**Visit note: welding robot arm for a supplier of welding packages**

The customer sells welding packages to machine builders, who set them in their own cells and on rail carriages. He has a control cabinet and a wire feeder, but no arm. He wants a portable six-axis arc welding robot arm, 300 a year. It must cost no more than 9,000 euros to build, without the cabinet.

**Work**
- It carries 3 kg at the tool flange through two shifts, standing upright.
- The wrist centre reaches at least 900 mm from the swivel axis.
- Swivel covers 240° in all, wrist roll 360° in all, and wrist bend 100° either way.
- The three main axes reach 100°/s, the three wrist axes 250°/s.
- It returns to a point within ±0.1 mm.

**Handling**
- Two people carry it between jobs, or a crane lifts it, so 40 kg at most.
- On the carriage, the foot and its fittings may be 300 mm wide.

**What it must fit**
- Floor: four M10 bolts on a 220 mm square.
- Tool: ISO 9409-1-40-4-M6.
- Cabinet: two rectangular plugs, size 10B, one for power and one for signals. They must not be interchangeable. The cabinet has six 200 V servo outputs of 4 A peak each, 24 V for brakes and 5 V for encoders.
- Shielding gas arrives at the foot in a 6 mm tube and has to go on to a 10 mm hose above the swivel.
- The torch has a two-wire shock sensor, which needs a line back to the cabinet.

**Surroundings**
- Spatter, fume and grinding dust. Cables hanging outside the present arms burn through, and he is tired of it. Only the torch cable may run outside.
- The torch stands at up to 100 V, which must not reach the arm.
- When the power is cut, the arm stays where it is. When power returns, it still knows its position.

## Design

The wrist centre sets the proportions. I put the shoulder 270 mm ahead of the swivel axis and 335 mm up, make the lower arm 370 mm long, and set the wrist centre 410 mm along the upper arm and 65 mm across it. With the elbow 30° short of straight, shoulder to wrist centre is √(370² + 415² + 2·370·415·cos 21°) = 772 mm, so the reach is 1,042 mm. The excess over 900 is useful: with the wrist centre down at floor level, 270 + √(772² − 335²) = 965 mm is left.

Stretched out with 3 kg at the flange, I estimate 70 N m of gravity about the shoulder, 35 of it about the elbow. In a hard stop the shoulder drives can put about 300 N m of tipping into the foot. The four bolts answer with 300 / 0.22 = 1.4 kN, shared by two of them. J1's output bearing takes the same moment; its limit isn't in the model, and must be checked with the maker before release.

## Where the elbow's motor goes

The plain answer is a motor and reducer at the elbow. They weigh 0.86 + 1.33 kg, which adds 2.2 × 9.81 × 0.37 = 8 N m at the shoulder. J2 would then hold all 78 N m on a drive rated at 87. Instead I leave the elbow's drive in the turret and push the upper arm through an 88 mm crank and a rod parallel to the lower arm. J2 and J3 now share the gravity, 35 N m each.

The rod costs range. The elbow works only between 30° and 143° from straight, so J2 and J3 can't reach all their ends independently. At the 30° end the crank stands 27° to the rod, and J3's peak of 83 N m gives 83 / (0.088 × sin 27°) = 2.1 kN. Opening the elbow to 10° would gain 13 mm of reach and raise that force nearly fourfold, so I stop at 30°.

The rod's shank is 22 × 14 mm with shallow flutes, and lies 9 mm off the pins' line to clear the arm's barrel. That makes 8 MPa of thrust and 17 of bending; the pivot bearings, 1.5 mm off the shank's middle, add about 6. The 31 MPa in all stands against a fatigue strength of about 60 for sand-cast A356-T6; the drawing must still call for the T6. Play matters more: 0.01 mm in the rod becomes 0.01 × 500 / 40 = 0.12 mm at the flange. The four pivots are therefore 6002 bearings with C2 clearance, pressed on both rings until they run preloaded.

## Six drives without backlash

One arc minute at the shoulder is 0.25 mm at the flange, so ordinary planetary gearboxes fail the ±0.1 mm. All six axes get strain wave reducers. Belts and gears stand ahead of them, where their play is divided by 80 to 160. All motors are bought servos with the same 40 mm flange, a brake and an absolute encoder.

| Axis | Motor | Reduction | Rated / peak | Speed at 6,000 rpm |
|---|---|---|---|---|
| J1 | 100 W | 2.8 × 100 | 32 / 151 N m | 129°/s |
| J2 | 150 W | 1.8 × 160 | 87 / 182 N m | 125°/s |
| J3 | 150 W | 1.5 × 160 | 40 / 83 N m | 150°/s |
| J4 | 50 W | 1.43 × 80 | 7.8 / 21 N m | 315°/s |
| J5, J6 | 30 W | 1.25 × 100 | 7.4 / 23 N m | 288°/s |

J1 carries no gravity while the robot stands upright. I estimate 11 kg m² for the stretched arm, so 151 N m brings it to 120°/s in about 0.15 s. At J5 the payload asks 3 × 9.81 × 0.0845 = 2.5 N m, and the head a little more.

Motors on the shoulder axis would each add 128 mm to a turret 233 mm wide. Laid across the turret and belted up inside the cheeks, they add nothing. J1, J3 and J4 use hollow units with their own output bearings. J2 needs no hole, so it gets a cup set in a turned housing, which serves the cost.

For J6, a motor in the head would push the flange out by most of its 88 mm and send cables across the bend axis. I put it in the fork beside J5's motor and cross the bend axis with a mitre pair. None of the arm's own motor cables then passes J5.

## Keeping the cables out of the spatter

The loom rises through J1 in a fixed tube of 24 mm bore. Below it lies a loose coil: 590 mm of free length for 135° is 229° of twist a metre, in cable made for 360. From the turret the loom passes through a short rubber sleeve and a braided sheath into the lower arm, beside the crank, and crosses the elbow between its lugs. J4's motor stands off the axis on a pair of gears, so six leads can pass through the middle in a 12 mm bore. They lie in four and three quarter turns behind the motor, 1,170 mm for 210°, or 180° a metre.

The torch cable runs outside, in two clips. The shock sensor's pair has its own line, and the gas follows the loom through J1 to a hose on the turret. The pair ends on a capped socket in the fork, because a loop left out for the torch would lie bare in the spatter. The socket sits 126 mm behind the bend axis: the torch bracket's tab, bent to its 110°, sweeps back to 116. A plug for the torch's own sensor lead comes in the box.

## Castings, covers and turned parts

Base, turret, both arms, rod, fork, wrist covers and head are sand cast in A356. A solid block for the turret, about 483 × 230 × 280 mm, weighs over 80 kg, most of it chips. Die casting can't form the closed rooms; sand cores can. Sand asks for 4.5 to 5 mm walls (3.5 in the small wrist covers), at least 1° of draft and 2 mm of stock on machined faces. Iron is 2.7 times as heavy. Motors and reducers take 8.6 of the arm's 31 kg and castings most of the rest, so iron breaks the 40 kg limit.

Above the base, the flat and rolled covers are laser cut from 1.5 mm aluminium and need no tools. Hubs, shafts and bearing housings are turned. The crank is cut from steel plate.

Under its roof the base has eight ribs, 7 mm thick, which carry the tipping moment from the reducer to the wall. At the tool, a 3 mm laminate disc, glass-epoxy bushes and a ceramic dowel isolate the torch bracket.

## Building and servicing it

The J1 reducer is screwed into the turret, and both are set on the base. The lower arm goes between the cheeks, followed by the J2 drive, the crank and the J3 reducer with its shaft. Upper arm and wrist are built on the bench and pinned on at the elbow. The arm's harness must go in before the rod, which closes the window in the lower arm.

A small board in the foot fans out the encoder lines and holds the cell that keeps their turn counts. It slides out with the socket plate. Belts are tensioned by slotted motor plates under the covers.

## Check against the brief

- Payload 3 kg: met in torque. J3 is the tightest, 35 of 40 N m. A torch whose centre lies 100 mm ahead of the flange takes 2.9 of the remaining 5. That is too close for an estimate: the upper arm must be weighed, and J3 given a larger reducer if it passes 40.
- Reach: met, 1,042 mm.
- Swivel and roll: met, 270° and 420°.
- Bend: met, 130° either way, but 110° while the torch bracket's tab faces the fork. The controller has to keep that limit.
- Speed: met, set to 120 and 280°/s. For J3 this counts against the turret, as the crank turns.
- Repeatability: to be tested. I also expect about 0.5 mm of sag from the linkage under full load at full stretch. It repeats, but programs taught without a torch will show it, so they must be taught with one.
- Mass: met on the estimate of 31 kg; to be weighed. Two eyebolts take the crane.
- Foot width: met, 260 of 300 mm.
- Bolts, tool flange, plugs, gas and the shock sensor's line: met, with 11 mm holes on a 220 mm square, four M6 on a 40 mm circle, a 6 mm inlet, a 10 mm hose and two wires to the fork. The two 10B sockets have unlike inserts, 42 and 18 pins.
- Amplifiers: met, 3.3 of 4 A at most.
- Holding without power: all six motors have brakes; holding to be tested.
- Position memory: met by the encoders and the cell.
- Cables inside: missed in three short places, which are the sheathed run at the shoulder, the gap between the elbow's lugs and the torch's own sensor lead, which runs outside from the fork to the torch. Before release the first two must get spatter-proof covers, which may cost J2 or J3 some travel. How they follow the loom through the whole swing of these joints has to be worked out, and the model still lacks them. The sensor lead must go into a spatter-proof sleeve together with the torch cable.
- Spatter, dust and two-shift duty: to be tested. Reducer life has yet to be worked out from the duty cycle.
- Insulation at 100 V: to be tested.
- Cost: not costed; quotes for 300 a year must be held against the 9,000 euros. Sand casting, laser-cut covers, one motor flange and the J2 cup set serve it.

Three tight places remain. The pulley screws in the cheeks turn 1 mm behind their covers, so a dented cover will rub; button heads, 1.35 mm lower, must replace them. The rod's eye has only 1.3 mm of room in the upper arm's spot face, so its cast rim must be machined. And J1, rated at 32 N m, can't hold the arm on a wall.

design.py (build123d, millimetres) builds the pieces and their assembly, and ends with product, the parts list, where each made piece names the folder of its shop programs. Its other words: bodies: what moves as one, the first standing still; joins: how the copies of a body hold; joints: a tree, each at 0 in the pose drawn; after: joints that move first; loops: pins that close a linkage; couples: gears, screws, belts and cables; cables: drawn only; order: each copy with the way it comes from, and how far; show: about six seconds of the product at work; stands: false if it is held, hung or bolted down; mounted: what a wall, door or bench holds; yearly: how many are made in a year; spec: the ratings, loads, sizes and flows of such a product; drives: what moves each axis; tools: tool points with their payload; unit: two parts of one bought reducer or screw. Part 1 of 6:

FILE: design.py
import math
from collections import defaultdict, namedtuple
from functools import cache

from build123d import *


# ---------------------------------------------------------------- axes and pose
SHOULDER_X, SHOULDER_Z = 270, 335   # J2 and J3 from the foot of J1
ARM_L = 370                         # lower arm and rod, between pins
CRANK_L, LEVER_ANGLE = 88, 3        # crank and rod lever; the lever's angle to the upper arm
UPPER_L, UPPER_OFFSET = 410, 65     # elbow to wrist centre, along and across the upper arm
SWIVEL, ARM_RISE, UPPER_RISE, ROLL, BEND, TWIST = -69.5, 54.7, -76, 46.5, 113, 20
RANGES = {"J1": (-135, 135), "J2": (-70, 155), "J3": (-143, -30), "J4": (-210, 210), "J5": (-130, 130), "J6": (-360, 360)}   # J2 from level; J3 from the lower arm's line, as far as the rod lets it

# ---------------------------------------------------------------- shop sizes
STOCK, DRAFT, WALL = 2, 1, 5        # machining stock, draft and wall of the castings
SHEET, PLATE = 1.52, 4.76           # covers and motor plates
EDGE, LEAD, PLAY, TIGHT = 0.3, 0.5, 0.04, 0.05   # broken edges and lead-ins; a spigot's play and a press fit's oversize
CAST_EDGE = 0.5                     # chamfer where a cut face runs out into a casting's skin within a hand's reach
SNUG, BONDED = 0.01, 0.02           # play of the spigots that centre a reducer's members, h5 in H6, and of a seat for retaining compound
ZERO_PIN, ZERO_DEPTH = 3, 6         # reamed holes for the pins by which each axis is mastered
PAD = (16, 14, 12)                  # polyurethane stop pads of J2 and J3: length, width, thickness
OVERRUN = 1                         # degrees from the end of a range to its stop
PITCH = {3: 0.5, 4: 0.7, 5: 0.8, 6: 1, 8: 1.25, 16: 1.5}
CLEAR = {3: 3.4, 4: 4.5, 5: 5.5, 6: 6.6, 8: 9}

# ---------------------------------------------------------------- drives
Unit = namedtuple("Unit", "size ratio od flange pcd n m body depth out_z length bore shaft out_d out_pcd out_n out_m in_d in_pcd rated peak grams")
UNIT_25 = Unit(25, 100, 115, 9, 102, 12, 4, 90, 27.5, 21, 55.5, 29, 35, 76, 57, 12, 4, 42, 35.5, 67, 157, (1428, 420, 200))
UNIT_20 = Unit(20, 160, 95, 8, 84, 12, 3, 74, 25.5, 19, 51.5, 21, 26, 62, 46, 8, 4, 34, 27.5, 40, 92, (938, 276, 120))
UNIT_14 = Unit(14, 80, 74, 7, 64, 8, 3, 54, 26, 19, 52.5, 14, 18, 45, 34, 8, 3, 27, 20.5, 7.8, 23, (483, 142, 74))
Cup = namedtuple("Cup", "size ratio od w pcd n m pd depth hub hub_d shaft key boss_d boss_t bore boss_pcd boss_n boss_m rated peak grams")
CUP_25 = Cup(25, 160, 85, 10, 75, 12, 4, 63.5, 21.8, 5.2, 25.1, 11, 4, 40, 5.3, 20, 30, 8, 6, 87, 229, (180, 50, 190))   # high-torque series
CUP_14 = Cup(14, 100, 50, 6, 44, 6, 3, 35.56, 18.5, 4, 14.6, 6, 0, 23, 3, 11, 17, 6, 4, 7.8, 28, (45, 18, 27))
CUP_DOWEL_PCD, LOCATING_L = 18.5, 6   # dowels in the boss of a size 14 cup; how far a locating pin stands out of a unit's output
PILOT_L, PILOT_EDGE, PIN_SLIDE = 0.9, 0.15, 0.5   # a pilot in the 1 mm recess of a unit's output, and its lead-in; radial freedom of the locating pin in its slot
SERVO, SERVO_PCD, SERVO_SPIGOT, SERVO_SHAFT, SERVO_SHAFT_L, SERVO_FLANGE = 40, 46, 30, 8, 25, 5   # 40 mm servo flange
STATOR_L, BRAKE_L, ENCODER_L, MOTOR_KEY = {150: 80, 100: 68, 50: 48, 30: 40}, 28, 20, (3, 3, 16)   # servo makers cut a 3 mm keyway in the 8 mm shaft
SERVO_TORQUE, SERVO_AMPS = {150: 0.48, 100: 0.32, 50: 0.16, 30: 0.095}, {150: 1.6, 100: 0.9, 50: 0.6, 30: 0.5}
PEAK_AMPS = {"J1": 2.4, "J2": 3.3, "J3": 2.1, "J4": 1.05, "J5": 1.5, "J6": 1.5}   # each amplifier's limit keeps its reducer under its peak torque
SEAL_DRAG = {"J1": 0.5, "J2": 0.03, "J3": 0.3, "J4": 0.075, "J5": 0.005, "J6": 0.005}   # N m at the reducer's input
UNIT_EFFICIENCY, CUP_EFFICIENCY = 0.8, 0.65   # beyond that drag
# Each servo has two flying leads with plugs. Their sockets, on the harness, snap into a bracket under a cover.
Connector = namedtuple("Connector", "poles width y")   # 4.14 mm pitch, three rows high; its place across the bracket
CONNECTORS, CONNECTOR_H, CONNECTOR_Z, CONNECTOR_ENDS = (Connector(6, 9.8, 10), Connector(9, 14, -8)), 14, 14.5, (-10, 26)   # power with brake, and encoder
CONNECTOR_BRACKET, CONNECTOR_SCREWS = (16, 36, 25), [(10, -8), (10, 8)]   # foot, width, height
EAR = 28                            # motor plate: axis to each clamp screw
Belt = namedtuple("Belt", "pitch width teeth big small")
J1_BELT, J2_BELT, J3_BELT, WRIST_BELT = Belt(5, 9, 72, 56, 20), Belt(5, 9, 110, 36, 20), Belt(5, 9, 108, 30, 20), Belt(3, 6, 135, 30, 24)
GROOVE = {5: (3.2, 2.2, 0.57), 3: (1.9, 1.3, 0.38)}   # HTD 5M and 3M: groove width, depth, and the pitch line above the tips
BELT_PLANE = {5: 18.75, 3: 16}      # middle of the belt from the motor's face
PULLEY_RECESS, PULLEY_WEB, J2_RECESS = 5, 4.5, 7
MODULE, J4_WHEEL, J4_PINION, GEAR_W, BACKLASH, FLAT = 0.8, 40, 28, 6, 0.04, 0.5
MITRE_TEETH, MITRE_BACK, MITRE_HUB = 20, 20, 15

# ---------------------------------------------------------------- base
DRUM_R, DRUM_H, DECK_Z, BASE_TOP = 124, 106.5, 102, 108
BOX_X, BOX_W, BOX_W_AT, BOX_H, BOX_STEP = -212, 92, 77, 132, (-163, -133)
FOOT, FOOT_R, FOOT_H, FOOT_TOP, ANCHOR, ANCHOR_SPOT = 110, 20, 15, 16.5, 11, 22
SPOT_ROUND = 1                      # on the rims of the anchors' spot faces
BASE_ROOF, BASE_OPENING, BOTTOM_D, BOTTOM_RECESS, BOTTOM_PCD = 97, 168, 196, 5, 182
J1_STOP_R, DOG_ANGLE, J1_BUFFER, J1_BUFFER_FLOOR = (64, 96), 12, (30, 20, 25), 7   # dog and lug under the skirt; buffers: width, height, length
RIB_Z, RIB_T, RIB_HUB, RIB_ANGLES, LINTEL_X = 68, 7, 41, range(-135, 180, 45), -86   # ribs under the roof, from a hub ring to the wall and to a lintel over the socket box
BASE_CLIP, J1_ZERO_Z = (70, 135), (99, 122)   # radius and angle of the harness's clip under a rib; zero holes in base and skirt
SOCKET_Y, SOCKET_Z, SOCKET_PLATE = 28, 72, 3.04
PLUG_AT, GAS_AT, EARTH_AT, PORT_AT = (-189, 50), (-150, 43), (-194, 94), (-99, -78)
TUBE_D, TUBE_BORE, TUBE_TOP = 27, 24, 176
HOLDER_POSTS, HOLDER_RISE, CLAMP_D, TURRET_EARTH = [(55, -38), (55, 38)], 50, 28, (-46, -42)   # harness holder above J1
HOLDER_T, J1_BRACKET = 3.04, (38, 8)   # it carries the connectors of the J1 motor
PORT_D, EARTH_SPOT, PORT_SINK, BOX_WALL = 35, 14, 1, 7   # spot faces of the side ports; the wall behind them
TRAY_Z, TRAY_L, TRAY_W, TRAY_H, TRAY_SCREWS = 19, 82, 122, 17, [(-55, 11), (55, 11)]   # the board slides out with the socket plate
BOARD_X, BOARD_L, BOARD_W, BOARD_HOLES, BOARD_POST = 47, 64, 84, (56, 76), 8

# ---------------------------------------------------------------- turret
SKIRT_R, SKIRT_Z, BODY_Z, TOP_Z, PAD_Z = 114, 110, 141, 306, 307
REAR_R, REAR_X, REAR_LEAN, REAR_W, WAIST_X, FLARE_X, BODY_W, FRONT_X = 126, -129, 10, 78, -56, 8, 110, 152
CHEEK_IN, CHEEK_OUT, CHEEK_RIM, CHEEK_BOSS, NOSE_R = 62, 115, 6, 58, 55
CHEEK = [(SHOULDER_X, SHOULDER_Z, NOSE_R), (15, 257, 10), (-8, 148, 10), (114, 168, 30)]   # corners of a cheek: x, z, radius
CHEEK_SCREWS = [(15, 260), (152, 328), (224, 364), (313, 361), (236, 243), (137, 157), (-9, 147)]
TOP_SCREWS = [(x, y) for x in (-88, 114) for y in (-54, 54)]
EYE_X, EYE_Y, EYE_Z, EYE_TURN = 42, 84, 313, 60
SLEEVE_Y, SLEEVE_Z, SLEEVE_D, SLEEVE_BORE = -17, 285, 22, 14
SLEEVE_WAY = [(24, -2.5, 9.5, 18), (52, -4.5, 12, 0)]   # its middle and its mouth from its foot, and their rise; the level mouth leads the loom in under the window's end at J2 = 155
REAR_COVER_Z, REAR_COVER_ANGLE, REAR_SCREW_ANGLE, REAR_SCREW_Z = (152, 294), 35, 31.5, (160, 286)
HOSE_ANGLE, HOSE_Z, HOSE_TURN, HOSE_L, COUPLING_L = 173, 258, 15, 155, 50
HOSE_D, HOSE_BORE, HOSE_OUT = 22, 10, 20
HOSE_TAIL, TAIL_D, EAR_CLAMP = 17, 16.5, (7, 0.6)   # the hose's end inside the turret; width and thickness of its clamp
UNIT_Y = 67                         # seat of the J2 and J3 reducers
UNIT_PAD_D = {-1: 90, 1: 104}       # cast pads of these seats; that of J3 runs into the rim
J3_UNIT_WAY = [(0, 20, 0), (-2, 0, -2), (0, 130, 0)]   # out of its seat: the flange passes the lug of the nose's cover screw off the axis
MOTOR_ANGLE = {-1: 205, 1: 219}     # J2 and J3 motors, seen from the shoulder
RIM_RELIEF = (50, 100, 282, TOP_Z)  # x and z of the core that keeps the wall even where a cheek's rim runs into the top
WINDOW_NOTCH = (50, 70, 240, 256)   # it opens the J2 motor's window into the bay, so that no feather edge is left
CHEEK_BRACKET_X, CHEEK_BRACKET_Z = 70, {-1: 185, 1: 260}   # their connectors, under the cheek covers
STOP_POST_R, STOP_POST_T, STOP_POST_SCREWS, J2_ZERO_R = (54.5, 84), 15.88, [(75, -8), (75, 8)], 48
HOUSING_D, HOUSING_BODY, HOUSING_FLANGE, J2_FLANGE_PCD, SKIRT = 90, 74, 8, 82, 3   # housing of the J2 reducer
J2_DOWEL_D, J2_DOWEL_ANGLE = 4, 30  # its spigot centres it, and this one dowel, in a radial slot, clocks it
J2_HUB, J2_BEARING_AT, J2_BOSS, HUB_PCD, HUB_PILOT, RING_PILOT = 49, 53, 62, 40, 20, 26   # from the arm's middle; the hub's screws and pilots
J2_BEARING, J2_INPUT_BEARING, J2_KEY = (50, 66, 8), (12, 24, 6), (4, 4, 12)

# ---------------------------------------------------------------- lower arm, crank and rod
BARREL_R, BARREL_Y, RING_T, END_WALL = 53, 56, 10, 10
BEAM_W, BEAM_ROOT, BEAM_TIP, BEAM_EDGE = 39, (-47, 31), (-20, 20), (11, 5)   # front and back faces at the axes; their edge radii
EYE_R, EYE_OUT, GAP_Y, GAP_X, GAP_R = 24, 41, 22.5, 324, 8
SLOT_Y, SLOT_END, SLOT_FRONT, LOOM_Y = (-31, -4), 76, 330, -21.5   # the window's front end opens into the rod's lane
CRANK_LANE, ROD_LANE_X, ROD_LANE_Y = (-14.5, 5.5), (48, 115, 152), (-33.2, -10.5)   # crank, eye and shank dip into the beam as the elbow straightens
ROD_RELIEF = -30                    # beyond the lane the front wall is set in to this level, so that the rod stays clear while the crank squeezes its pad
CRANK_STOPS = (39, 72)              # radii at which the crank meets its pads, folded and straight
STOP_RIB, STOP_RIB_R, STOP_RIB_ANGLES = 8, 38, (130, 240)   # thickness of the ribs that brace the pads' lugs; inner radius and ends of the one in the barrel
ARM_CLIP, ARM_EARTH, BACK_CLIPS, BACK_PAD = (209, -21), (186, -16), [(62, LOOM_Y, 1), (134, -7, -1)], 6   # clips on the back wall: x, y, the side of their screw
ARM_BRACKET, SHEATH_D = (177, 8), 14   # connectors of the J4 motor, under the arm cover; the loom's braided sheath across J2
ARM_COVER_X, ARM_COVER_W, ARM_SCREW_X, ARM_SCREW_Y, ARM_COVER_HOLE = (150, 226), 30, (157, 219), 25, (5, -5)
OVAL_X, OVAL_Y, OVAL_L, OVAL_W = 100, -14, 36, 20
BLOCK_ANGLES, SPARE_ANGLES, BLOCK_L, BLOCK_H, BLOCK_T, BLOCK_PITCH = (31, -44), (55, 38), 20, 9, 9.53, 9
BLOCK_FOOT, BLOCK_POCKET, RING_DOWEL = 48, BLOCK_L + 0.2, (45, 90)   # floor and width of the blocks' pockets; radius and angle of the dowel that clocks the ring, in a radial slot
CRANK_Y, CRANK_HUB, CRANK_TIP, CRANK_SHAFT, KEY = (-12, 3), 25, 12, 30, (8, 7, 20)
CLAMP_EAR, CLAMP_SCREW_X, SLIT = (-31, -16, 20), -22.5, 2   # the crank's clamp: end and faces of its ear
ROD_EYE, ROD_Y, ROD_SHANK, ROD_EDGES = 20, (-29.5, -12.5), (-28, -14), (-20, 2)   # the shank lies to one side of the pins' line, to clear the barrel
ROD_BLEND, ROD_FLUTE = 10, (12, 2, 45)   # radius from the shank into the eyes; width and depth of its flutes, and the slope of their sides
PIN_FACE, ROD_FACE, PIN_NOSE, PIN_COLLAR, CAP_PCD, CAP_T, ROD_CAP_T = 22, 12, 3, 3, 40, 2.5, 2
PIVOT_BEARING, PIVOT_GRIP = (15, 32, 9), 0.012   # 6002 C2, in the elbow and in the rod's eyes, and the interference of its m5 journal
BARREL_BEARING = (60, 78, 10)

# ---------------------------------------------------------------- upper arm
TUBE_R, TUBE_ROOM, LID_X, TUBE_END, LID_PCD = 42, 37.5, -55, 170, 75
HATCH_R, HATCH_W, HATCH_X, HATCH_ANGLE, HATCH_SCREW_X = 51, 28, (-37, 168), 26, (-30, 64, 161)
LUG_R, LUG_Y, LUG_FOOT, LEVER_R, LEVER_Y = 23, (8, 20.5), 57, 19, 10.5
ELBOW_SPOT, LEVER_SPOT = (28, 4), (2 * ROD_EYE + 3, 6)   # spot faces of the pins: diameter and height; the lever's clears the tube for the rod's eye
CLIP_PADS = [(27, 14, 44, (-24, 24), 14, 90), (150, 16, 46, (-32, 4), -15, 0)]   # place, length, height over the axis, ends across; where its clip stands, and its turn
J4_SEAT, J4_RING_X, CASE_R = 154.5, 142, 36   # faces of the ring between the J4 reducer and its gear case
J4_ZERO = (128, 164, 174)           # zero holes of J4: their angle, and their places on tube and neck
SPARE_CLIP_Y = -19
TUBE_CLIP, TUBE_EARTH, CLIP_REACH, CLIP_BAND = 15, (24, -14), 8, 1.2   # the wrist loom's P-clip and the earth lug, on the back of the gear case

# ---------------------------------------------------------------- wrist
NECK_X, NECK_WALL, CROTCH_X, FORK_GAP, FORK_OUT, COVER_OUT = -239.5, 11, -80, 34.5, 58, 72
GAP_CORNER, CROTCH_HOLE, NECK_PAD, NECK_SPOT = 7.5, 46, (50, 15.3), 42   # the milled gap; the pad in the neck and its height, faced through the crotch for the screws' heads
CROTCH_BEVEL, BEND_STOP_W, BEND_STOP_X = (38, 37), 28, -61   # the crotch is cut back for the torch bracket: from this height, at this angle
WRIST_TUBE_D, WRIST_TUBE_BORE, TUBE_SEAT, TUBE_COLLAR, TUBE_SINK = 13, 12, 14, (17, 1.5), 3   # the thin tube is pressed into the neck up to its collar
FORK_EARTH, FORK_BRACKET, LEAD_WAY = (-191, -27), (-129, 19), (-102, -86, 32)   # earth lug; connector brackets on the decks, and the openings for the motors' leads
WRIST = [(0, 0, 43), (-130, 22, 28), (-180, 22, 28), (-180, -22, 28), (-130, -22, 28)]   # outline of the fork: x, z, radius
NECK = [(NECK_X - STOCK, 42, 42, 41.5), (-232, 42.5, 42.5, 41.5), (-220, 45, 48, 39), (-206, 48, 54, 30), (-188, 49.6, 56.5, 15), (-168, 49.4, 56.5, 6)]   # x, half depth, half width, corner
WRIST_SCREWS = [(-203, 0), (-126, 45), (-126, -45), (-40, 40.3), (-40, -40.3), (39, 0)]
SENSOR_HOLE, SENSOR_FLANGE, SENSOR_DEPTH = 10, 1.5, 8   # socket for the torch's shock sensor: its hole, its flange's thickness and its depth behind the seat
WRIST_DECK, WRIST_MOTOR_Z, COVER_WALL, COVER_RIM = 41.5, 22, 3.5, 3.5
COVER_RELIEF, RELIEF_D = 1, (30, 16)   # milled into the cover's ceiling over the pulley and the motor's shaft, which so have 3 of room
TRUNNION_D, TRUNNION_PCD, TRUNNION_SEAT, HEAD_BEARING = 56, 63, 39, (40, 52, 7)
CARRIER_T, CARRIER_L, INPUT_BEARING = 5.5, 16, (6, 13, 5)
HEAD_R, HEAD_Y, HEAD_NOSE, HEAD_END, HOUSING_PCD = 35, 33.5, 33, 50, 58
GAUGE_X, GAUGE_ANGLE, GAUGE_L, GAUGE_H, GAUGE_T, GAUGE_HOLES = 43, 133, 16, 5, 6.35, [(-4, 0), (4, 0)]   # block on the head's nose
GAUGE_THREAD, GAUGE_DRILLED = 6, 6.7   # its screws' holes end blind over the J6 reducer's bore
TIP_BEARING, TIP_SEAT, SHIM, CLAMP_T, CROSS_COLLAR = (4, 9, 4), 12, 0.5, 2, 8
J6_SPLINE, J6_BEARING, SEAL = 36.5, (25, 41, 8), (28, 37, 4)
J2_SEAL, J4_SEAL, INPUT_SEAL = (15, 21, 3), (WRIST_TUBE_D, 19, 3), (6, 10, 2)   # lip seals between the grease and the belt and cable rooms
HOUSING_END, SEAL_RING_END, FLANGE_BACK, FLANGE_FACE = 71.5, 75.5, 76, 84.5
RING_NIP = 0.2                      # the housing ends short of the seal ring, whose screws so clamp the bearing's outer ring; liquid gasket fills the seam
TOOL_D, TOOL_PCD, TOOL_RECESS, TOOL_PIN = 50, 40, 25, 6   # ISO 9409-1-40-4-M6
INSULATOR_D, INSULATOR_T, BRACKET_W, BRACKET_H, BRACKET_BOSS = 56, 3, 48, 19, (22, 5)
BUSH_D, BUSH_COLLAR = 8, (17, 3)    # insulating bushes round the bracket's screws
TAB_Z, TAB_L, TAB_CORNER, TAB_HOLES = (5, 14), 86, 6, [(x, y) for x in (48, 70) for y in (-10, 10)]


# ================================================================ helpers
def polar(r, degrees, centre=(0, 0)):
    return centre[0] + r * math.cos(math.radians(degrees)), centre[1] + r * math.sin(math.radians(degrees))


def ring_of(pcd, n, start=0):
    return [polar(pcd / 2, start + 360 * k / n) for k in range(n)]


def frame(at, out, x=None):
    """A place whose z points along out."""
    out = Vector(out).normalized()
    return Plane(at, Vector(x) if x else Vector(1, 0, 0) if abs(out.X) < 1e-6 else Vector(0, 1, 0) if abs(out.Y) < 1e-6 else Vector(0, 0, 1), out).location


def flank(x, y, z, side=None):
    """A place on a side face, looking outward along y."""
    return frame((x, y, z), (0, side or math.copysign(1, y), 0))


def point(place, *p):
    return (place * Pos(*p)).position


def way(place, *d):
    return point(place, *d) - place.position


def under(z):
    return frame((0, 0, z), (0, 0, -1))


def radial(r, z, angle=0):
    """A place on a round face about z, looking outward."""
    return frame((*polar(r, angle), z), (*polar(1, angle), 0), (*polar(1, angle + 90), 0))


def outline(*corners):
    """A face through corners (x, y) or (x, y, radius)."""
    marks = []
    for k, c in enumerate(corners):
        p, a, b = (Vector(q[0], q[1]) for q in (c, corners[k - 1], corners[(k + 1) % len(corners)]))
        if len(c) < 3 or not c[2]:
            marks.append((p,))
            continue
        u, v = (a - p).normalized(), (b - p).normalized()
        half = math.acos(u.dot(v)) / 2
        marks.append((p + u * (c[2] / math.tan(half)), p + (u + v).normalized() * (c[2] / math.sin(half) - c[2]), p + v * (c[2] / math.tan(half))))
    return joined(marks)


def joined(marks):
    """A face from corners (one point) and arcs (three points), with lines between them."""
    edges = []
    for m, after in zip(marks, marks[1:] + marks[:1]):
        if len(m) == 3:
            edges.append(Edge.make_three_point_arc(*m))
        if (Vector(m[-1]) - Vector(after[0])).length > 1e-6:
            edges.append(Edge.make_line(m[-1], after[0]))
    face = Face(Wire(edges))
    return face if face.normal_at().Z > 0 else -face


def hull(circles, grow=0):
    """The face inside a band round circles (x, y, radius), listed anticlockwise."""
    normals = [math.degrees(math.atan2(b[1] - a[1], b[0] - a[0]) - math.acos((a[2] - b[2]) / math.dist(a[:2], b[:2]))) for a, b in zip(circles, circles[1:] + circles[:1])]
    return joined([tuple(polar(c[2] + grow, normals[k - 1] + f * ((normals[k] - normals[k - 1]) % 360), c) for f in (0, 0.5, 1)) for k, c in enumerate(circles)])


def disc(d, x=0, y=0):
    return Face(Wire.make_circle(d / 2, Plane((x, y, 0))))


def oblong(x0, x1, y0, y1, r=0):
    return outline((x0, y0, r), (x1, y0, r), (x1, y1, r), (x0, y1, r))


def sector(r0, r1, a0, a1):
    return joined([tuple(polar(r1, a) for a in (a0, (a0 + a1) / 2, a1)), tuple(polar(r0, a) for a in (a1, (a0 + a1) / 2, a0))])


def prism(face, a, b, axis="Z", draft=0, edge=0):
    """The face drawn from a to b along an axis; it narrows toward b by draft, and its rim at b is rounded by edge."""
    plane = {"Z": Plane.XY.offset(a), "Y": Plane.XZ.offset(-a), "X": Plane.YZ.offset(a)}[axis]
    along = {"X": Vector(1, 0, 0), "Y": Vector(0, 1, 0), "Z": Vector(0, 0, 1)}[axis] * math.copysign(1, b - a)
    face = plane.location * face
    face = face if face.normal_at().dot(along) > 0 else -face
    solid = Solid.extrude_taper(face, along * abs(b - a), draft) if draft else Solid.extrude(face, along * abs(b - a))
    return solid.fillet(edge, solid.faces().sort_by(Axis((0, 0, 0), along))[-1].edges()) if edge else solid


def broken(*corners):
    """A lathe profile of (radius, z) points; a third number is that corner's chamfer."""
    points = []
    for k, c in enumerate(corners):
        ends = (corners[k - 1], corners[(k + 1) % len(corners)]) if len(c) > 2 else ()
        points += [tuple(p + (q - p) * c[2] / math.dist(c[:2], end[:2]) for p, q in zip(c[:2], end)) for end in ends] or [c]
    return points


def half_section(profile):
    return Plane.XZ.location * outline(*profile)


def spun(points, place=Location()):
    """The solid of revolution of (radius, z) points about the place's z."""
    return place * Solid.revolve(half_section(points), 360, Axis.Z)


def post(d, a, b, place=Location()):
    return place * prism(disc(d), a, b)


def blend(solid, radius, where):
    """Rounds the edges that where() picks."""
    return solid.fillet(radius, [e for e in solid.edges() if where(e)])


def face_at(part, plane):
    """The largest face of a part that lies in a plane."""
    return max((f for f in part.faces().filter_by(plane) if abs(plane.to_local_coords(f.center()).Z) < 1e-3), key=lambda f: f.area)


def seam(joint, *parts):
    """The edges of a union in which its parts meet."""
    return [e for e in joint.edges() if all(p.shell().distance_to(e @ 0.37) < 1e-3 for p in parts)]


def blended(a, b, radius, where=lambda middle: True):
    """Two cast bodies as one, with a fillet where they meet."""
    joint = a.fuse(b).solid()
    return joint.fillet(radius, [e for e in seam(joint, a, b) if where(e @ 0.5)])


# A drilled hole: its mouth, diameter and depth, the size and depth of its thread, and the angle of the drill's point.
Bore = namedtuple("Bore", "place d depth m thread reamed point", defaults=(140,))
# A round milled seat: the middle of its floor, diameter and height, the cast hole before it, whether it is a fit, and a fit's lead-in.
Seat = namedtuple("Seat", "place d height cored fit lead", defaults=(0, False, LEAD))
# A spot face that only a long flat drill reaches.
Spot = namedtuple("Spot", "place d height")
# A milled seat with a pilot of this diameter left standing in its middle.
Land = namedtuple("Land", "place d height pilot")
# A locating pin's slot, which lies along the x of its mouth.
Slot = namedtuple("Slot", "place d depth")
# The chamfer round a milled recess: a place on the casting's skin, and the recess's outline there.
Mouth = namedtuple("Mouth", "place outline")


def drilled(place, points, d, depth, reamed=False):
    return [Bore(place * Pos(*p), d, depth, 0, 0, reamed) for p in points]


def zero_hole(place, depth=ZERO_DEPTH):
    return drilled(place, O, ZERO_PIN, depth, True)


def tapped(place, points, m, thread):
    return [Bore(place * Pos(*p), round(m - PITCH[m], 1), thread + 2 * PITCH[m], m, thread, False) for p in points]


def slot_outline(d):
    return hull([(s * PIN_SLIDE, 0, d / 2) for s in (-1, 1)])


def cutter(cut):
    """What a hole, a seat or a chamfer takes away."""
    if isinstance(cut, Mouth):
        return cut.place * prism(Face(cut.outline.outer_wire().offset_2d(2 * CAST_EDGE)), CAST_EDGE, -1.1 * CAST_EDGE, draft=45)
    r = cut.d / 2
    if isinstance(cut, Slot):
        return cut.place * prism(slot_outline(cut.d), 1, -cut.depth)
    if isinstance(cut, Land):
        return spun(broken((0, PILOT_L), (cut.pilot / 2, PILOT_L, PILOT_EDGE), (cut.pilot / 2, 0), (r, 0), (r, cut.height), (0, cut.height)), cut.place)
    if isinstance(cut, Spot):
        return post(cut.d, 0, cut.height, cut.place)
    if isinstance(cut, Seat):
        lead = min(cut.lead, cut.height / 2)
        mouth = [(r, cut.height - lead), (r + lead, cut.height)] if cut.fit and lead else [(r, cut.height)]
        return spun([(0, 0), (r, 0), *mouth, (0, cut.height)], cut.place)
    top = [(cut.m / 2, 1), (cut.m / 2, -cut.thread), (r, -cut.thread)] if cut.m else [(r, 1)]
    return spun([(0, 1), *top, (r, -cut.depth), (0, -cut.depth - r / math.tan(math.radians(cut.point / 2)))], cut.place)


def machine(cuts):
    """Takes its seats, then its holes, out of the part that is being built."""
    for seat in (c for c in cuts if not isinstance(c, Bore)):
        add(cutter(seat), mode=Mode.SUBTRACT)
    if holes := [cutter(c) for c in cuts if isinstance(c, Bore)]:
        add(holes, mode=Mode.SUBTRACT)


def threads_of(cuts):
    return [{"male": False, "d": c.m, "pitch": PITCH[c.m], "from": list(c.place.position), "to": list(point(c.place, 0, 0, -c.thread))} for c in cuts if isinstance(c, Bore) and c.m]


def span(belt):
    """The distance between a belt's pulleys."""
    r1, r2 = (n * belt.pitch / math.tau for n in (belt.big, belt.small))
    c = belt.teeth * belt.pitch / 2
    for _ in range(20):
        a = math.asin((r1 - r2) / c)
        c = (belt.teeth * belt.pitch - r1 * (math.pi + 2 * a) - r2 * (math.pi - 2 * a)) / (2 * math.cos(a))
    return c


def on_shaft(bearing, slides=False):
    """The radius of a bearing's journal: k5, or h5 where the ring slides on and is clamped."""
    return (bearing[0] + (-0.006 if slides else 0.006 if bearing[0] < 10 else 0.01)) / 2


def in_housing(bearing):
    """The diameter of a bearing's seat, M7."""
    return bearing[1] - (0.01 if bearing[1] < 30 else 0.015)


def output_holes(unit):
    """The threads of a unit's output that take screws, and the one that takes the locating pin."""
    pin, *holes = ring_of(unit.out_pcd, unit.out_n)
    return holes, pin


def output_recess(unit):
    """The diameter of the recess in a unit's output, and that of the room which its input shaft needs."""
    return unit.shaft + 5, unit.shaft + 1.5


def output_cuts(unit, face, d, stock, thickness, room):
    """A flange that sits on a unit's output: its pilot centres it, and one pin in a radial slot clocks it. room: the depth of the bore inside the pilot."""
    (holes, pin), (recess, shaft) = output_holes(unit), output_recess(unit)
    return [Land(face, d, stock, recess - PLAY), Seat(face * Pos(0, 0, -room), shaft, room + PILOT_L),
            Slot(face * Pos(*pin), unit.out_m + 1 + PLAY / 2, LOCATING_L + 0.5), *drilled(face, holes, CLEAR[unit.out_m], thickness + 1)]


def mirrored(points):
    """The same places, seen from the mating face."""
    return [(x, -y) for x, y in points]


def clip_screw(d):
    """Where the screw of a P-clip stands."""
    return [(d / 2 + CLIP_REACH, 0)]


def input_end(unit):
    return unit.out_z + 1 - unit.length


O = [(0, 0)]
SIDES = (-1, 1)

# ---------------------------------------------------------------- sizes that follow from the others
J1_SEAT = BASE_TOP + UNIT_25.out_z
J1_MOTOR_Z = J1_SEAT - input_end(UNIT_25) - (PULLEY_RECESS - PULLEY_WEB) / 2 + BELT_PLANE[5]
J1_POST, PEDESTAL = 35, (7, 10)     # cast pedestals of the J1 motor: height; radius, and length outward
FLOOR_Z = J1_MOTOR_Z - PLATE - J1_POST
J1_MOTOR = frame((-span(J1_BELT), 0, J1_MOTOR_Z), (0, 0, -1), (0, 1, 0))
J2_SPLINE, J3_INPUT_END = J2_BOSS + CUP_25.depth, UNIT_Y + UNIT_20.flange - input_end(UNIT_20)
ARM_MOTOR_Y = J3_INPUT_END - (PULLEY_RECESS - PULLEY_WEB) / 2 - BELT_PLANE[5]
ARM_BELTS = {-1: J2_BELT, 1: J3_BELT}
ARM_MOTOR = {s: frame((polar(span(ARM_BELTS[s]), a)[0] + SHOULDER_X, s * ARM_MOTOR_Y, polar(span(ARM_BELTS[s]), a)[1] + SHOULDER_Z), (0, s, 0), (polar(1, a + 90)[0], 0, polar(1, a + 90)[1])) for s, a in MOTOR_ANGLE.items()}
EARS = [(-EAR, 0), (EAR, 0)]
LEVER = polar(CRANK_L, LEVER_ANGLE)
J4_CENTRES = MODULE * (J4_WHEEL + J4_PINION) / 2
WHEEL_RECESS = 2.5
J4_MOTOR_X = J4_SEAT + input_end(UNIT_14) + WHEEL_RECESS - SERVO_SHAFT_L
WRIST_MOTOR_X = -math.sqrt(span(WRIST_BELT) ** 2 - WRIST_MOTOR_Z ** 2)
WRIST_MOTOR = {s: flank(WRIST_MOTOR_X, s * WRIST_DECK, s * WRIST_MOTOR_Z) for s in SIDES}


# ================================================================ castings
# ---------------------------------------------------------------- base
def box_half(z):
    """Half the socket box's width at a height; it narrows upward by the draft."""
    return BOX_W + (BOX_W_AT - z) * math.tan(math.radians(DRAFT))


def box_skin(p):
    """The place on the socket box's side that lies over a point."""
    return frame((p.X, -box_half(p.Z), p.Z), (0, *polar(1, 180 - DRAFT)))


BASE_REAR = frame((BOX_X, 0, 0), (-1, 0, 0), (0, -1, 0))
FOOT_PLANE, SOCKET_PLANE = Plane.XY, Plane.YZ.offset(BOX_X)
SOCKET_PLATE_SCREWS = [(y, z) for y in (-78, 78) for z in (12, 118)]
PLUG_SEAT, GAS_SEAT, EARTH_SEAT = (flank(x, PORT_SINK - BOX_W, z) for x, z in (PLUG_AT, GAS_AT, EARTH_AT))
J1_STOP_ANGLE, J1_STOP_MID = RANGES["J1"][1] + OVERRUN + DOG_ANGLE, sum(J1_STOP_R) / 2
J1_LUG_TOP = DRUM_H + J1_BUFFER[1] + 1.5
# Each buffer stands on a flank of the lug, and its free end lies as the dog's flank does.
J1_BUFFERS = [Rot(0, 0, s * J1_STOP_ANGLE) * frame((J1_STOP_MID, s * J1_BUFFER[2], DRUM_H), (0, -s, 0), (s, 0, 0)) * Rot(-DRAFT, 0, 0) * Pos(0, J1_BUFFER[1] / 2 + 1) for s in SIDES]
BASE_CLIP_SEAT = Rot(0, 0, BASE_CLIP[1]) * Pos(BASE_CLIP[0], 0) * under(RIB_Z) * Rot(0, 0, 180)
FEET = [(a * FOOT, b * FOOT) for a in SIDES for b in SIDES]
BASE_CUTS = [
    *output_cuts(UNIT_25, Pos(0, 0, BASE_TOP), 100, 4, BASE_TOP - BASE_ROOF + STOCK, 2),
    Seat(under(BASE_ROOF), 68, 4), Seat(under(BASE_TOP), TUBE_D, BASE_TOP - BASE_ROOF, 0, True),
    Seat(under(BOTTOM_RECESS), BOTTOM_D + 2, BOTTOM_RECESS + 1, BASE_OPENING),
    *[Seat(Pos(x, y, FOOT_H), ANCHOR_SPOT, 4) for x, y in FEET], Seat(Pos(*PORT_AT, DRUM_H), 16, 4),
    *[c for seat, d in ((PLUG_SEAT, PORT_D), (GAS_SEAT, PORT_D), (EARTH_SEAT, EARTH_SPOT)) for c in (Seat(seat, d, 4), Mouth(box_skin(seat.position), disc(d)))],
    *drilled(under(0), FEET, ANCHOR, FOOT_H + 1),
    *[b for seat in J1_BUFFERS for b in tapped(seat, O, 5, 10)], *tapped(Pos(0, 0, DRUM_H), [PORT_AT], 4, 10), *tapped(under(BOTTOM_RECESS), ring_of(BOTTOM_PCD, 4, 45), 4, 10), *tapped(BASE_REAR, SOCKET_PLATE_SCREWS, 4, 10),
    *drilled(PLUG_SEAT, O, 25, 10), *drilled(GAS_SEAT, O, 16.5, 10), *tapped(EARTH_SEAT, O, 6, 11), *tapped(BASE_CLIP_SEAT, clip_screw(22), 4, 8),
    *zero_hole(radial(DRUM_R, J1_ZERO_Z[0]), 5)]


def box_side(inset):
    """The socket box, seen from the side."""
    rear = BOX_X - STOCK if not inset else BOX_X + 8
    return outline((rear, inset * 1.4 if inset else -STOCK), (-60, inset * 1.4 if inset else -STOCK), (-60, DECK_Z - inset), (BOX_STEP[1] - inset / 2, DECK_Z - inset, 20 + inset), (BOX_STEP[0] - inset / 2, BOX_H - inset, 20 - inset), (rear, BOX_H - inset))


@cache
def base_outside():
    lean = math.tan(math.radians(DRAFT))
    drum = spun([(0, -STOCK), (DRUM_R + DRUM_H * lean, -STOCK), (DRUM_R, DRUM_H, 5), (0, DRUM_H)])
    box = prism(box_side(0), -BOX_W - 5, BOX_W + 5, "Y") & prism(outline(*[(s * box_half(z), z) for s in SIDES for z in (-3, 137)[::s]]), BOX_X - 5, 0, "X")
    box = blend(box.solid(), 13, lambda e: abs((e @ 0.5).Y) > 80 and min((e @ 0).Z, (e @ 1).Z) > DECK_Z - 1)
    body = blended(drum, box, 8, lambda p: p.Z > 0)
    for x, y in FEET:
        body = blended(body, prism(hull([(x, y, FOOT_R), (0.5 * x, 0.5 * y, 42)]), -STOCK, FOOT_TOP, draft=3, edge=3), 3, lambda p: p.Z > 0)
    with BuildPart() as p:
        add(body)
        add(prism(disc(15, *PORT_AT), DECK_Z - 6, DRUM_H + STOCK, draft=5))
        add(spun([(0, DRUM_H - 3), (49, DRUM_H - 3), (47, BASE_TOP + STOCK), (0, BASE_TOP + STOCK)]))   # pad for the J1 reducer
        lug = [polar(J1_BUFFER[2], s * (J1_STOP_ANGLE + 90), polar(r, s * J1_STOP_ANGLE)) for s in SIDES for r in (J1_STOP_R[0] - 2, J1_STOP_R[1] - 1)[::s]]
        add(prism(outline(*[(*p, 1) for p in lug]), DRUM_H, J1_LUG_TOP, draft=DRAFT))
    return p.part.solid()


def base_ribs():
    """They carry the robot's tipping moment from the J1 output to the wall."""
    roof, half = BASE_ROOF + 2, RIB_T / 2
    side = [(half + 4, BASE_TOP, 0), (half + 4, roof, 0), (half, roof, 3), (half - (roof - RIB_Z) * math.tan(math.radians(DRAFT)), RIB_Z, 0)]
    section = lambda mid: [(mid + s * u, z, r) for s in SIDES for u, z, r in side[::s]]
    with BuildPart() as p:
        add([Rot(0, 0, a) * prism(outline(*section(0)), RIB_HUB, DRUM_R + 3, "X") for a in RIB_ANGLES])
        add([prism(outline(*section(0)), LINTEL_X, -RIB_HUB, "X"), prism(outline(*section(LINTEL_X)), -BOX_W, BOX_W, "Y"), spun(section(RIB_HUB))])
        add(prism(disc(13, *polar(BASE_CLIP[0] - clip_screw(22)[0][0], BASE_CLIP[1])), BASE_TOP, RIB_Z, draft=DRAFT))
    return p.part


@cache
def base_room():
    with BuildPart() as p:
        add(spun([(0, -20), (BASE_OPENING / 2, -20), (BASE_OPENING / 2, 13), (DRUM_R - 5, 13, 4), (DRUM_R - 6, BASE_ROOF + 2, 8), (0, BASE_ROOF + 2)]))
        box = prism(box_side(6), BOX_WALL - BOX_W, BOX_W - BOX_WALL, "Y")
        add(blend(box, 7, lambda e: abs((e @ 0.5).Y) > 80 and min((e @ 0).Z, (e @ 1).Z) > DECK_Z - 8))
        add(prism(oblong(-70, 70, 17, 115, 10), BOX_X - 20, BOX_X + 12, "X"))
        add([post(66, BASE_ROOF - STOCK, BASE_TOP), base_ribs()], mode=Mode.SUBTRACT)
    return p.part.solid()


@cache
def make_base():
    with BuildPart() as p:
        add(base_outside())
        add(base_room(), mode=Mode.SUBTRACT)
        split(bisect_by=FOOT_PLANE, keep=Keep.TOP)
        split(bisect_by=SOCKET_PLANE, keep=Keep.TOP)
        chamfer([e for plane in (FOOT_PLANE, SOCKET_PLANE) for e in face_at(p.part, plane).outer_wire().edges()], CAST_EDGE)
        machine(BASE_CUTS)
        fillet([e for e in p.edges().filter_by(GeomType.CIRCLE) if abs(e.radius - ANCHOR_SPOT / 2) + abs(e.arc_center.Z - FOOT_TOP) < 1e-3], SPOT_ROUND)
    return p.part


# ---------------------------------------------------------------- turret
REAR = Pos(REAR_X, 0, TOP_Z) * Rot(0, REAR_LEAN, 0) * Pos(REAR_R, 0, -TOP_Z)   # the round rear wall leans forward


def round_rear(angle, z, lift=0):
    """A place on the turret's rear wall."""
    return REAR * frame((*polar(REAR_R + lift, angle), z), (*polar(1, angle), 0), (0, 0, 1))


def cheek_unit(side):
    """The seat of a shoulder reducer, looking outward; the nose's cover screw lies between two of its screws."""
    return flank(SHOULDER_X, side * UNIT_Y, SHOULDER_Z) * Rot(0, 0, 15)


J2_DOWEL, *J2_FLANGE_SCREWS = ring_of(J2_FLANGE_PCD, CUP_25.n, J2_DOWEL_ANGLE)
CHEEK_FLANGE_SCREWS, CHEEK_FLANGE_M = {-1: J2_FLANGE_SCREWS, 1: ring_of(UNIT_20.pcd, UNIT_20.n)}, {-1: 4, 1: UNIT_20.m}
REAR_SCREWS = [(180 + s * REAR_SCREW_ANGLE, z) for s in SIDES for z in REAR_SCREW_Z]
J2_CONTACT = (BLOCK_ANGLES[0] + RANGES["J2"][1] + OVERRUN, BLOCK_ANGLES[1] + RANGES["J2"][0] - OVERRUN + 360)   # where the arm's two blocks stand when they meet their pads
STOP_POST = flank(SHOULDER_X, -CHEEK_IN, SHOULDER_Z, 1) * Rot(0, 0, -sum(J2_CONTACT) / 2)
STOP_POST_SEAT = STOP_POST * Pos(0, 0, CHEEK_IN - UNIT_Y - 5) * Rot(180, 0, 0)
SLEEVE = frame((FRONT_X, SLEEVE_Y, SLEEVE_Z), (1, 0, 0))
SLEEVE_BENDS = [Pos(y, z, x) * Rot(-rise, 0, 0) for x, y, z, rise in SLEEVE_WAY]
J1_POSTS = [(-span(J1_BELT), s * EAR) for s in SIDES]
CHEEK_BRACKETS = {s: flank(CHEEK_BRACKET_X, s * (UNIT_Y - 0.5), z) for s, z in CHEEK_BRACKET_Z.items()}
CHEEK_SEATS = {s: Seat(cheek_unit(s), flange + 1, 4, UNIT_20.body - 4) for s, flange in ((-1, HOUSING_D), (1, UNIT_20.od))}   # for the J2 housing, and for a hollow strain wave unit, size 20
TURRET_CUTS = [
    Seat(under(J1_SEAT), UNIT_25.od + 5, 4, UNIT_25.body - 4), Seat(under(FLOOR_Z + 1), UNIT_25.body, FLOOR_Z + 1 - J1_SEAT, UNIT_25.body - 4, True),
    *[Seat(Pos(EYE_X, s * EYE_Y, EYE_Z), 28, 4) for s in SIDES],
    *[c for s in SIDES for c in (
        CHEEK_SEATS[s], Seat(cheek_unit(s) * Pos(0, 0, CHEEK_BOSS - 1 - UNIT_Y), UNIT_20.body, UNIT_Y - CHEEK_BOSS + 1, UNIT_20.body - 4, True),
        *[Seat(ARM_MOTOR[s] * Pos(*e), 16, 4) for e in EARS], *tapped(ARM_MOTOR[s], EARS, 4, 10), *tapped(cheek_unit(s), CHEEK_FLANGE_SCREWS[s], CHEEK_FLANGE_M[s], 11),
        *[b for x, z in CHEEK_SCREWS for b in tapped(flank(x, s * CHEEK_OUT, z), O, 4, 8)], *tapped(CHEEK_BRACKETS[s], CONNECTOR_SCREWS, 3, WALL + 1))],
    *tapped(under(J1_SEAT), ring_of(UNIT_25.pcd, UNIT_25.n), 4, 14), *tapped(under(J1_SEAT + STOCK), [*HOLDER_POSTS, *mirrored([TURRET_EARTH])], 4, 12),
    *[Spot(Pos(x, y + math.copysign(PEDESTAL[1] / 2, y), FLOOR_Z + J1_POST), 2 * PEDESTAL[0] + PEDESTAL[1] + 1, 4) for x, y in J1_POSTS], *tapped(Pos(0, 0, FLOOR_Z + J1_POST), J1_POSTS, 4, 10),
    *tapped(Pos(0, 0, PAD_Z), TOP_SCREWS, 4, 9), *tapped(Pos(0, 0, EYE_Z), [(EYE_X, s * EYE_Y) for s in SIDES], 8, 15),
    *[Seat(STOP_POST_SEAT * Pos(*p), 15, 4) for p in STOP_POST_SCREWS], *drilled(STOP_POST_SEAT, STOP_POST_SCREWS, CLEAR[8], 11), *drilled(cheek_unit(-1), [J2_DOWEL], J2_DOWEL_D, 10, True),
    *drilled(SLEEVE, O, SLEEVE_D, 8), *zero_hole(radial(SKIRT_R, J1_ZERO_Z[1])), *zero_hole(flank(SHOULDER_X - J2_ZERO_R, -UNIT_Y, SHOULDER_Z), 10),
    *[b for a, z in REAR_SCREWS for b in tapped(round_rear(a, z), O, 4, 8)]]


def turret_body(inset, flare_end, front, front_w):
    """The body between the cheeks: a leaning rear bay, a flare, and a flat top with round shoulders."""
    r, w, wide, corner = REAR_R - inset, REAR_W - inset, BODY_W - inset, 9 - inset / 2
    a = math.degrees(math.asin((w - corner) / (r - corner)))
    turn = [polar(corner, t, polar(r - corner, 180 - a)) for t in (180 - a, 135 - a / 2, 90)]
    bay = joined([(polar(r, 180 + a), (-r, 0), polar(r, 180 - a)), tuple(turn), ((0, w),), ((0, -w),), tuple((x, -y) for x, y in turn[::-1])])
    side = [(WAIST_X - 20, w), (WAIST_X + inset / 3, w, 25), (FLARE_X + inset / 3, wide, 25), (flare_end, wide), (flare_end, front_w), (front, front_w)]
    plan = outline(*side, *[(c[0], -c[1], *c[2:]) for c in side[::-1]])
    half = [(BODY_W + 2, BODY_Z + inset), (BODY_W + 2, 284 - 1.4 * inset), (96 - 0.4 * inset, TOP_Z - inset, 24 - inset)]
    front_view = outline(*half, *[(-c[0], *c[1:]) for c in half[::-1]])
    return (prism(plan, BODY_Z - 1, TOP_Z + 1).fuse(REAR * prism(bay, BODY_Z - 30, TOP_Z + 30)) & prism(front_view, -200, front + 1, "X")).solid()


def top_cover_outline(grow=0):
    w = 61 + grow
    face = joined([((-92 - grow, w), (-113 - grow, 0), (-92 - grow, -w)), ((121 + grow, -w), (141 + grow, 0), (121 + grow, w))])
    return face.fillet_2d(10 + grow, face.vertices())


def cheek(side, a, b):
    """A cheek between two widths; it narrows outward by the draft."""
    return prism(hull(CHEEK, (CHEEK_OUT - a) * math.tan(math.radians(DRAFT))), side * a, side * b, "Y", DRAFT)


@cache
def turret_outside():
    body = turret_body(0, 108, FRONT_X + 30, CHEEK_IN + 4)
    body = blend(body, 7, lambda e: min((e @ 0).Z, (e @ 1).Z) > TOP_Z - 0.01 and (e @ 0.5).X < WAIST_X + 20)
    scoop = prism(oblong(FRONT_X, 260, -CHEEK_IN - 8, CHEEK_IN + 8, 30), 100, 320)
    body = body.cut(scoop, prism(outline((108, 135), (220, 135), (220, 235)), -100, 100, "Y")).solid()
    body = blend(body, 8, lambda e: min((e @ 0).Z, (e @ 1).Z) > TOP_Z - 1 and FRONT_X - 0.1 < (e @ 0.5).X < FRONT_X + 20 and abs((e @ 0.5).Y) < CHEEK_IN + 3.9)
    for s in SIDES:
        slab = cheek(s, CHEEK_IN, CHEEK_OUT + STOCK)
        slab = slab.fillet(3, slab.faces().sort_by(Axis.Y)[0 if s > 0 else -1].edges())
        body = blended(body, slab, 4, lambda p: p.Z > BODY_Z + 9 and p.X < 100 and abs(p.Y) > CHEEK_IN + 4)
    with BuildPart() as p:
        add(body)
        for s in SIDES:
            add(spun([(0, 0), (BARREL_R - 2, 0), (BARREL_R - 1, CHEEK_IN + 1 - CHEEK_BOSS), (0, CHEEK_IN + 1 - CHEEK_BOSS)], flank(SHOULDER_X, s * CHEEK_BOSS, SHOULDER_Z)))
            add(spun([(0, 290), (17, 290), (17, 301), (11, EYE_Z - 6, 5), (10.5, EYE_Z + STOCK), (0, EYE_Z + STOCK)], Pos(EYE_X, s * EYE_Y)))
        add(spun([(0, SKIRT_Z - STOCK), (SKIRT_R, SKIRT_Z - STOCK), (SKIRT_R, 135, 4), (92, 150), (0, 150)]))
        add(prism(top_cover_outline(-0.5), TOP_Z - 2, PAD_Z + STOCK))
    return p.part.solid()

@cache
def turret_room():
    with BuildPart() as p:
        add(turret_body(WALL + 1, 55, FRONT_X - WALL, CHEEK_IN).cut(prism(outline((102, 137), (220, 137), (220, 242)), -100, 100, "Y")))
        add(post(176, FLOOR_Z, BODY_Z + 12) & prism(oblong(-100, 100, 1 - CHEEK_IN, CHEEK_IN - 1), FLOOR_Z - 1, TOP_Z))
        add(prism(joined([((-88, 46), (-103, 0), (-88, -46)), ((112, -46), (128, 0), (112, 46))]), TOP_Z - 12, PAD_Z + 20))
        add(REAR * prism(oblong(-56, 56, REAR_SCREW_Z[0] + 6, REAR_SCREW_Z[1] - 6, 10), -REAR_R - 15, -95, "X"))
        add([post(UNIT_25.body - 4, 90, FLOOR_Z + 1), spun([(0, 90), (100, 90), (100, J1_SEAT + STOCK, 4), (UNIT_25.od / 2 + 1.5, J1_SEAT + STOCK), (UNIT_25.od / 2 + 1.5, J1_SEAT - STOCK), (0, J1_SEAT - STOCK)])])
        for s in SIDES:
            pocket = prism(hull(CHEEK, -CHEEK_RIM), s * (UNIT_Y - 0.5), s * (CHEEK_OUT + 20), "Y")
            lugs = [post(8.6 if x > SHOULDER_X else 10, -16, 30, flank(x, s * CHEEK_OUT, z)) for x, z in CHEEK_SCREWS]
            bosses = [post(13, -30, STOCK, ARM_MOTOR[s] * Pos(*e)) for e in EARS] + [post(UNIT_PAD_D[s], -5, STOCK, cheek_unit(s))]
            bosses += [STOP_POST_SEAT * prism(hull([(*p, 9.5) for p in STOP_POST_SCREWS]), -8, STOCK)] * (s < 0)
            add(pocket.cut(*lugs, *bosses))
            add(turret_body(WALL + 1, 108, FRONT_X - WALL, CHEEK_IN) & prism(oblong(*RIM_RELIEF), s * (UNIT_Y - 0.5), s * CHEEK_OUT, "Y"))
            add([ARM_MOTOR[s] * prism(oblong(-21, 21, -24, 24, 3), -35, -10), post(UNIT_20.body - 4, -20, 8, cheek_unit(s))])
        add(prism(oblong(*WINDOW_NOTCH), -UNIT_Y - 1, 1 - CHEEK_IN, "Y"))
        add([post(20, EYE_Z - 24, EYE_Z, Pos(EYE_X, s * EYE_Y)) for s in SIDES], mode=Mode.SUBTRACT)
        add([prism(hull([(x, y + k * math.copysign(PEDESTAL[1], y), PEDESTAL[0]) for k in (0, 1)]), FLOOR_Z - 1, FLOOR_Z + J1_POST + STOCK) for x, y in J1_POSTS], mode=Mode.SUBTRACT)
        add(prism(sector(J1_STOP_R[0] - 1, 104, -DOG_ANGLE, DOG_ANGLE), SKIRT_Z - STOCK, FLOOR_Z - 5), mode=Mode.SUBTRACT)   # dog of the J1 stop
    return p.part.solid()


@cache
def make_turret():
    with BuildPart() as p:
        add(turret_outside())
        add(turret_room(), mode=Mode.SUBTRACT)
        split(bisect_by=Plane.XY.offset(SKIRT_Z), keep=Keep.TOP)
        split(bisect_by=Plane.XZ.offset(CHEEK_OUT), keep=Keep.BOTTOM)
        split(bisect_by=Plane.XZ.offset(-CHEEK_OUT), keep=Keep.TOP)
        add(prism(top_cover_outline(), PAD_Z, PAD_Z + 4), mode=Mode.SUBTRACT)
        machine(TURRET_CUTS)
    return p.part


# ---------------------------------------------------------------- lower arm
def beam_faces(x):
    """Where the beam's front and back lie."""
    return [a + (b - a) * x / ARM_L for a, b in zip(BEAM_ROOT, BEAM_TIP)]


def beam_section(x, inset=0, half=BEAM_W, rise=0):
    front, back = beam_faces(x)
    w, lean = half - inset, 0 if inset else math.tan(math.radians(DRAFT))
    right = [(w + front * lean, front + inset + rise, max(BEAM_EDGE[0] - inset, 3)), *([] if inset else [(w, 0)]), (w - back * lean, back - inset, max(BEAM_EDGE[1] - inset, 3))]
    return (Plane.YZ.offset(x).location * outline(*right, *[(-c[0], *c[1:]) for c in right[::-1]])).outer_wire()


def beam_back(x, y=0):
    """A place on the back of the beam."""
    return Pos(x, y, beam_faces(x)[1]) * Rot(0, math.degrees(math.atan2(BEAM_ROOT[1] - BEAM_TIP[1], ARM_L)), 0)


def beam_floor(x, y):
    """A place inside the beam, on its front wall."""
    return Pos(x, y, beam_faces(x)[0] + WALL) * Rot(0, math.degrees(math.atan2(BEAM_ROOT[0] - BEAM_TIP[0], ARM_L)), 0)


def beam_deck(x, y):
    """A place inside the beam, where its front wall is set in for the rod."""
    return Pos(x, y, ROD_RELIEF + WALL)


def back_clip(x, y, side):
    """A clip's seat inside the beam, on a pad of its back wall."""
    return beam_back(x, y) * Pos(0, 0, -WALL - BACK_PAD) * Rot(180, 0, -side * 90)


def crank_stop(end):
    """The seat of a pad that the crank's flank meets: 0 with the elbow folded, 1 straight."""
    s = 2 * end - 1
    return Rot(0, -RANGES["J3"][end] - s * OVERRUN - LEVER_ANGLE, 0) * frame((CRANK_STOPS[end], sum(CRANK_Y) / 2, s * (CRANK_TIP + PAD[2])), (0, 0, -s))


def round_barrel(angle, y):
    x, z = polar(1, angle)
    return frame((BARREL_R * x, y, BARREL_R * z), (x, 0, z), (-z, 0, x))


ARM_END = RING_T - BARREL_Y
ARM_SCREWS = [(x, s * ARM_SCREW_Y) for x in ARM_SCREW_X for s in SIDES]
BLOCK_HOLES = [(s * BLOCK_PITCH / 2, 0) for s in SIDES]
CAP_SCREWS = ring_of(CAP_PCD, 3, 90)
ELBOW_EYE = {s: frame((ARM_L, s * EYE_OUT, 0), (0, s, 0), (0, 0, -1)) for s in SIDES}
BARREL_COLLAR, J3_ZERO_R = 1.5, 20
BARREL_SEAT = BARREL_Y - BARREL_COLLAR - SHIM - BARREL_BEARING[2]
RELIEF_END = ARM_L * (ROD_RELIEF - BEAM_ROOT[0]) / (BEAM_TIP[0] - BEAM_ROOT[0])   # where the relief runs out into the beam's front
ARM_CLIP_SEAT = beam_deck(*ARM_CLIP) * Rot(0, 0, 90)
ARM_GAP = outline((GAP_X, -GAP_Y, GAP_R), (ARM_L + 40, -GAP_Y), (ARM_L + 40, GAP_Y), (GAP_X, GAP_Y, GAP_R))
ARM_FACES = {1: [Plane.XZ.offset(-BARREL_Y), Plane.XZ.offset(-EYE_OUT)], -1: [Plane.XZ.offset(EYE_OUT)]}   # their rims lie bare, and are chamfered
LOWER_ARM_CUTS = [
    *[Mouth(skin, oblong(0, 36, -GAP_Y, GAP_Y, GAP_R)) for skin in (beam_back(GAP_X), Pos(0, 0, -WALL) * beam_floor(GAP_X, 0) * Rot(180, 0, 0))],
    Seat(flank(0, BARREL_SEAT, 0), in_housing(BARREL_BEARING), BARREL_Y - BARREL_SEAT, 72, True), Seat(flank(0, ARM_END + END_WALL, 0, 1), 58, 4, RING_PILOT - 4),
    Seat(flank(0, ARM_END + END_WALL + 1, 0, -1), RING_PILOT, END_WALL + 1, RING_PILOT - 4, True),
    *[c for s, eye in ELBOW_EYE.items() for c in (
        Seat(eye, 2 * EYE_R + 3, 4, 26), Seat(eye * Pos(0, 0, GAP_Y - 3 - EYE_OUT), in_housing(PIVOT_BEARING), EYE_OUT + 3 - GAP_Y, 26, True), *tapped(eye, CAP_SCREWS, 3, 8))],
    *drilled(flank(0, ARM_END, 0), ring_of(HUB_PCD, CUP_25.boss_n), CLEAR[6], END_WALL + 3),
    *drilled(flank(0, ARM_END, 0), [polar(*RING_DOWEL)], 4, 5.5, True), *zero_hole(flank(ARM_L + J3_ZERO_R, EYE_OUT, 0), EYE_OUT - GAP_Y + 1),
    *tapped(ARM_CLIP_SEAT, clip_screw(12), 4, WALL + 3), *tapped(beam_deck(*ARM_EARTH), O, 4, WALL + 1.5), *tapped(beam_deck(*ARM_BRACKET), CONNECTOR_SCREWS, 3, WALL + 4),
    *[b for clip in BACK_CLIPS for b in tapped(back_clip(*clip), clip_screw(SHEATH_D), 4, 6.5)],
    *[b for x, y in ARM_SCREWS for b in tapped(beam_back(x, y), O, 3, 7)], *[c for b in tapped(round_barrel(SPARE_ANGLES[1], BARREL_Y - 8), BLOCK_HOLES, 4, 6.5) for c in (b, Mouth(b.place, disc(b.m)))]]


@cache
def lower_arm_outside():
    barrel = prism(disc(2 * BARREL_R), ARM_END - STOCK, BARREL_Y + STOCK, "Y")
    beam = Solid.make_loft([beam_section(0), beam_section(ARM_L)], ruled=True)
    with BuildPart() as p:
        add(blended(barrel.rotate(Axis.Y, 180), beam, 5))
        add(prism(disc(2 * EYE_R, ARM_L), -EYE_OUT - STOCK, EYE_OUT + STOCK, "Y"))
    return p.part.solid()
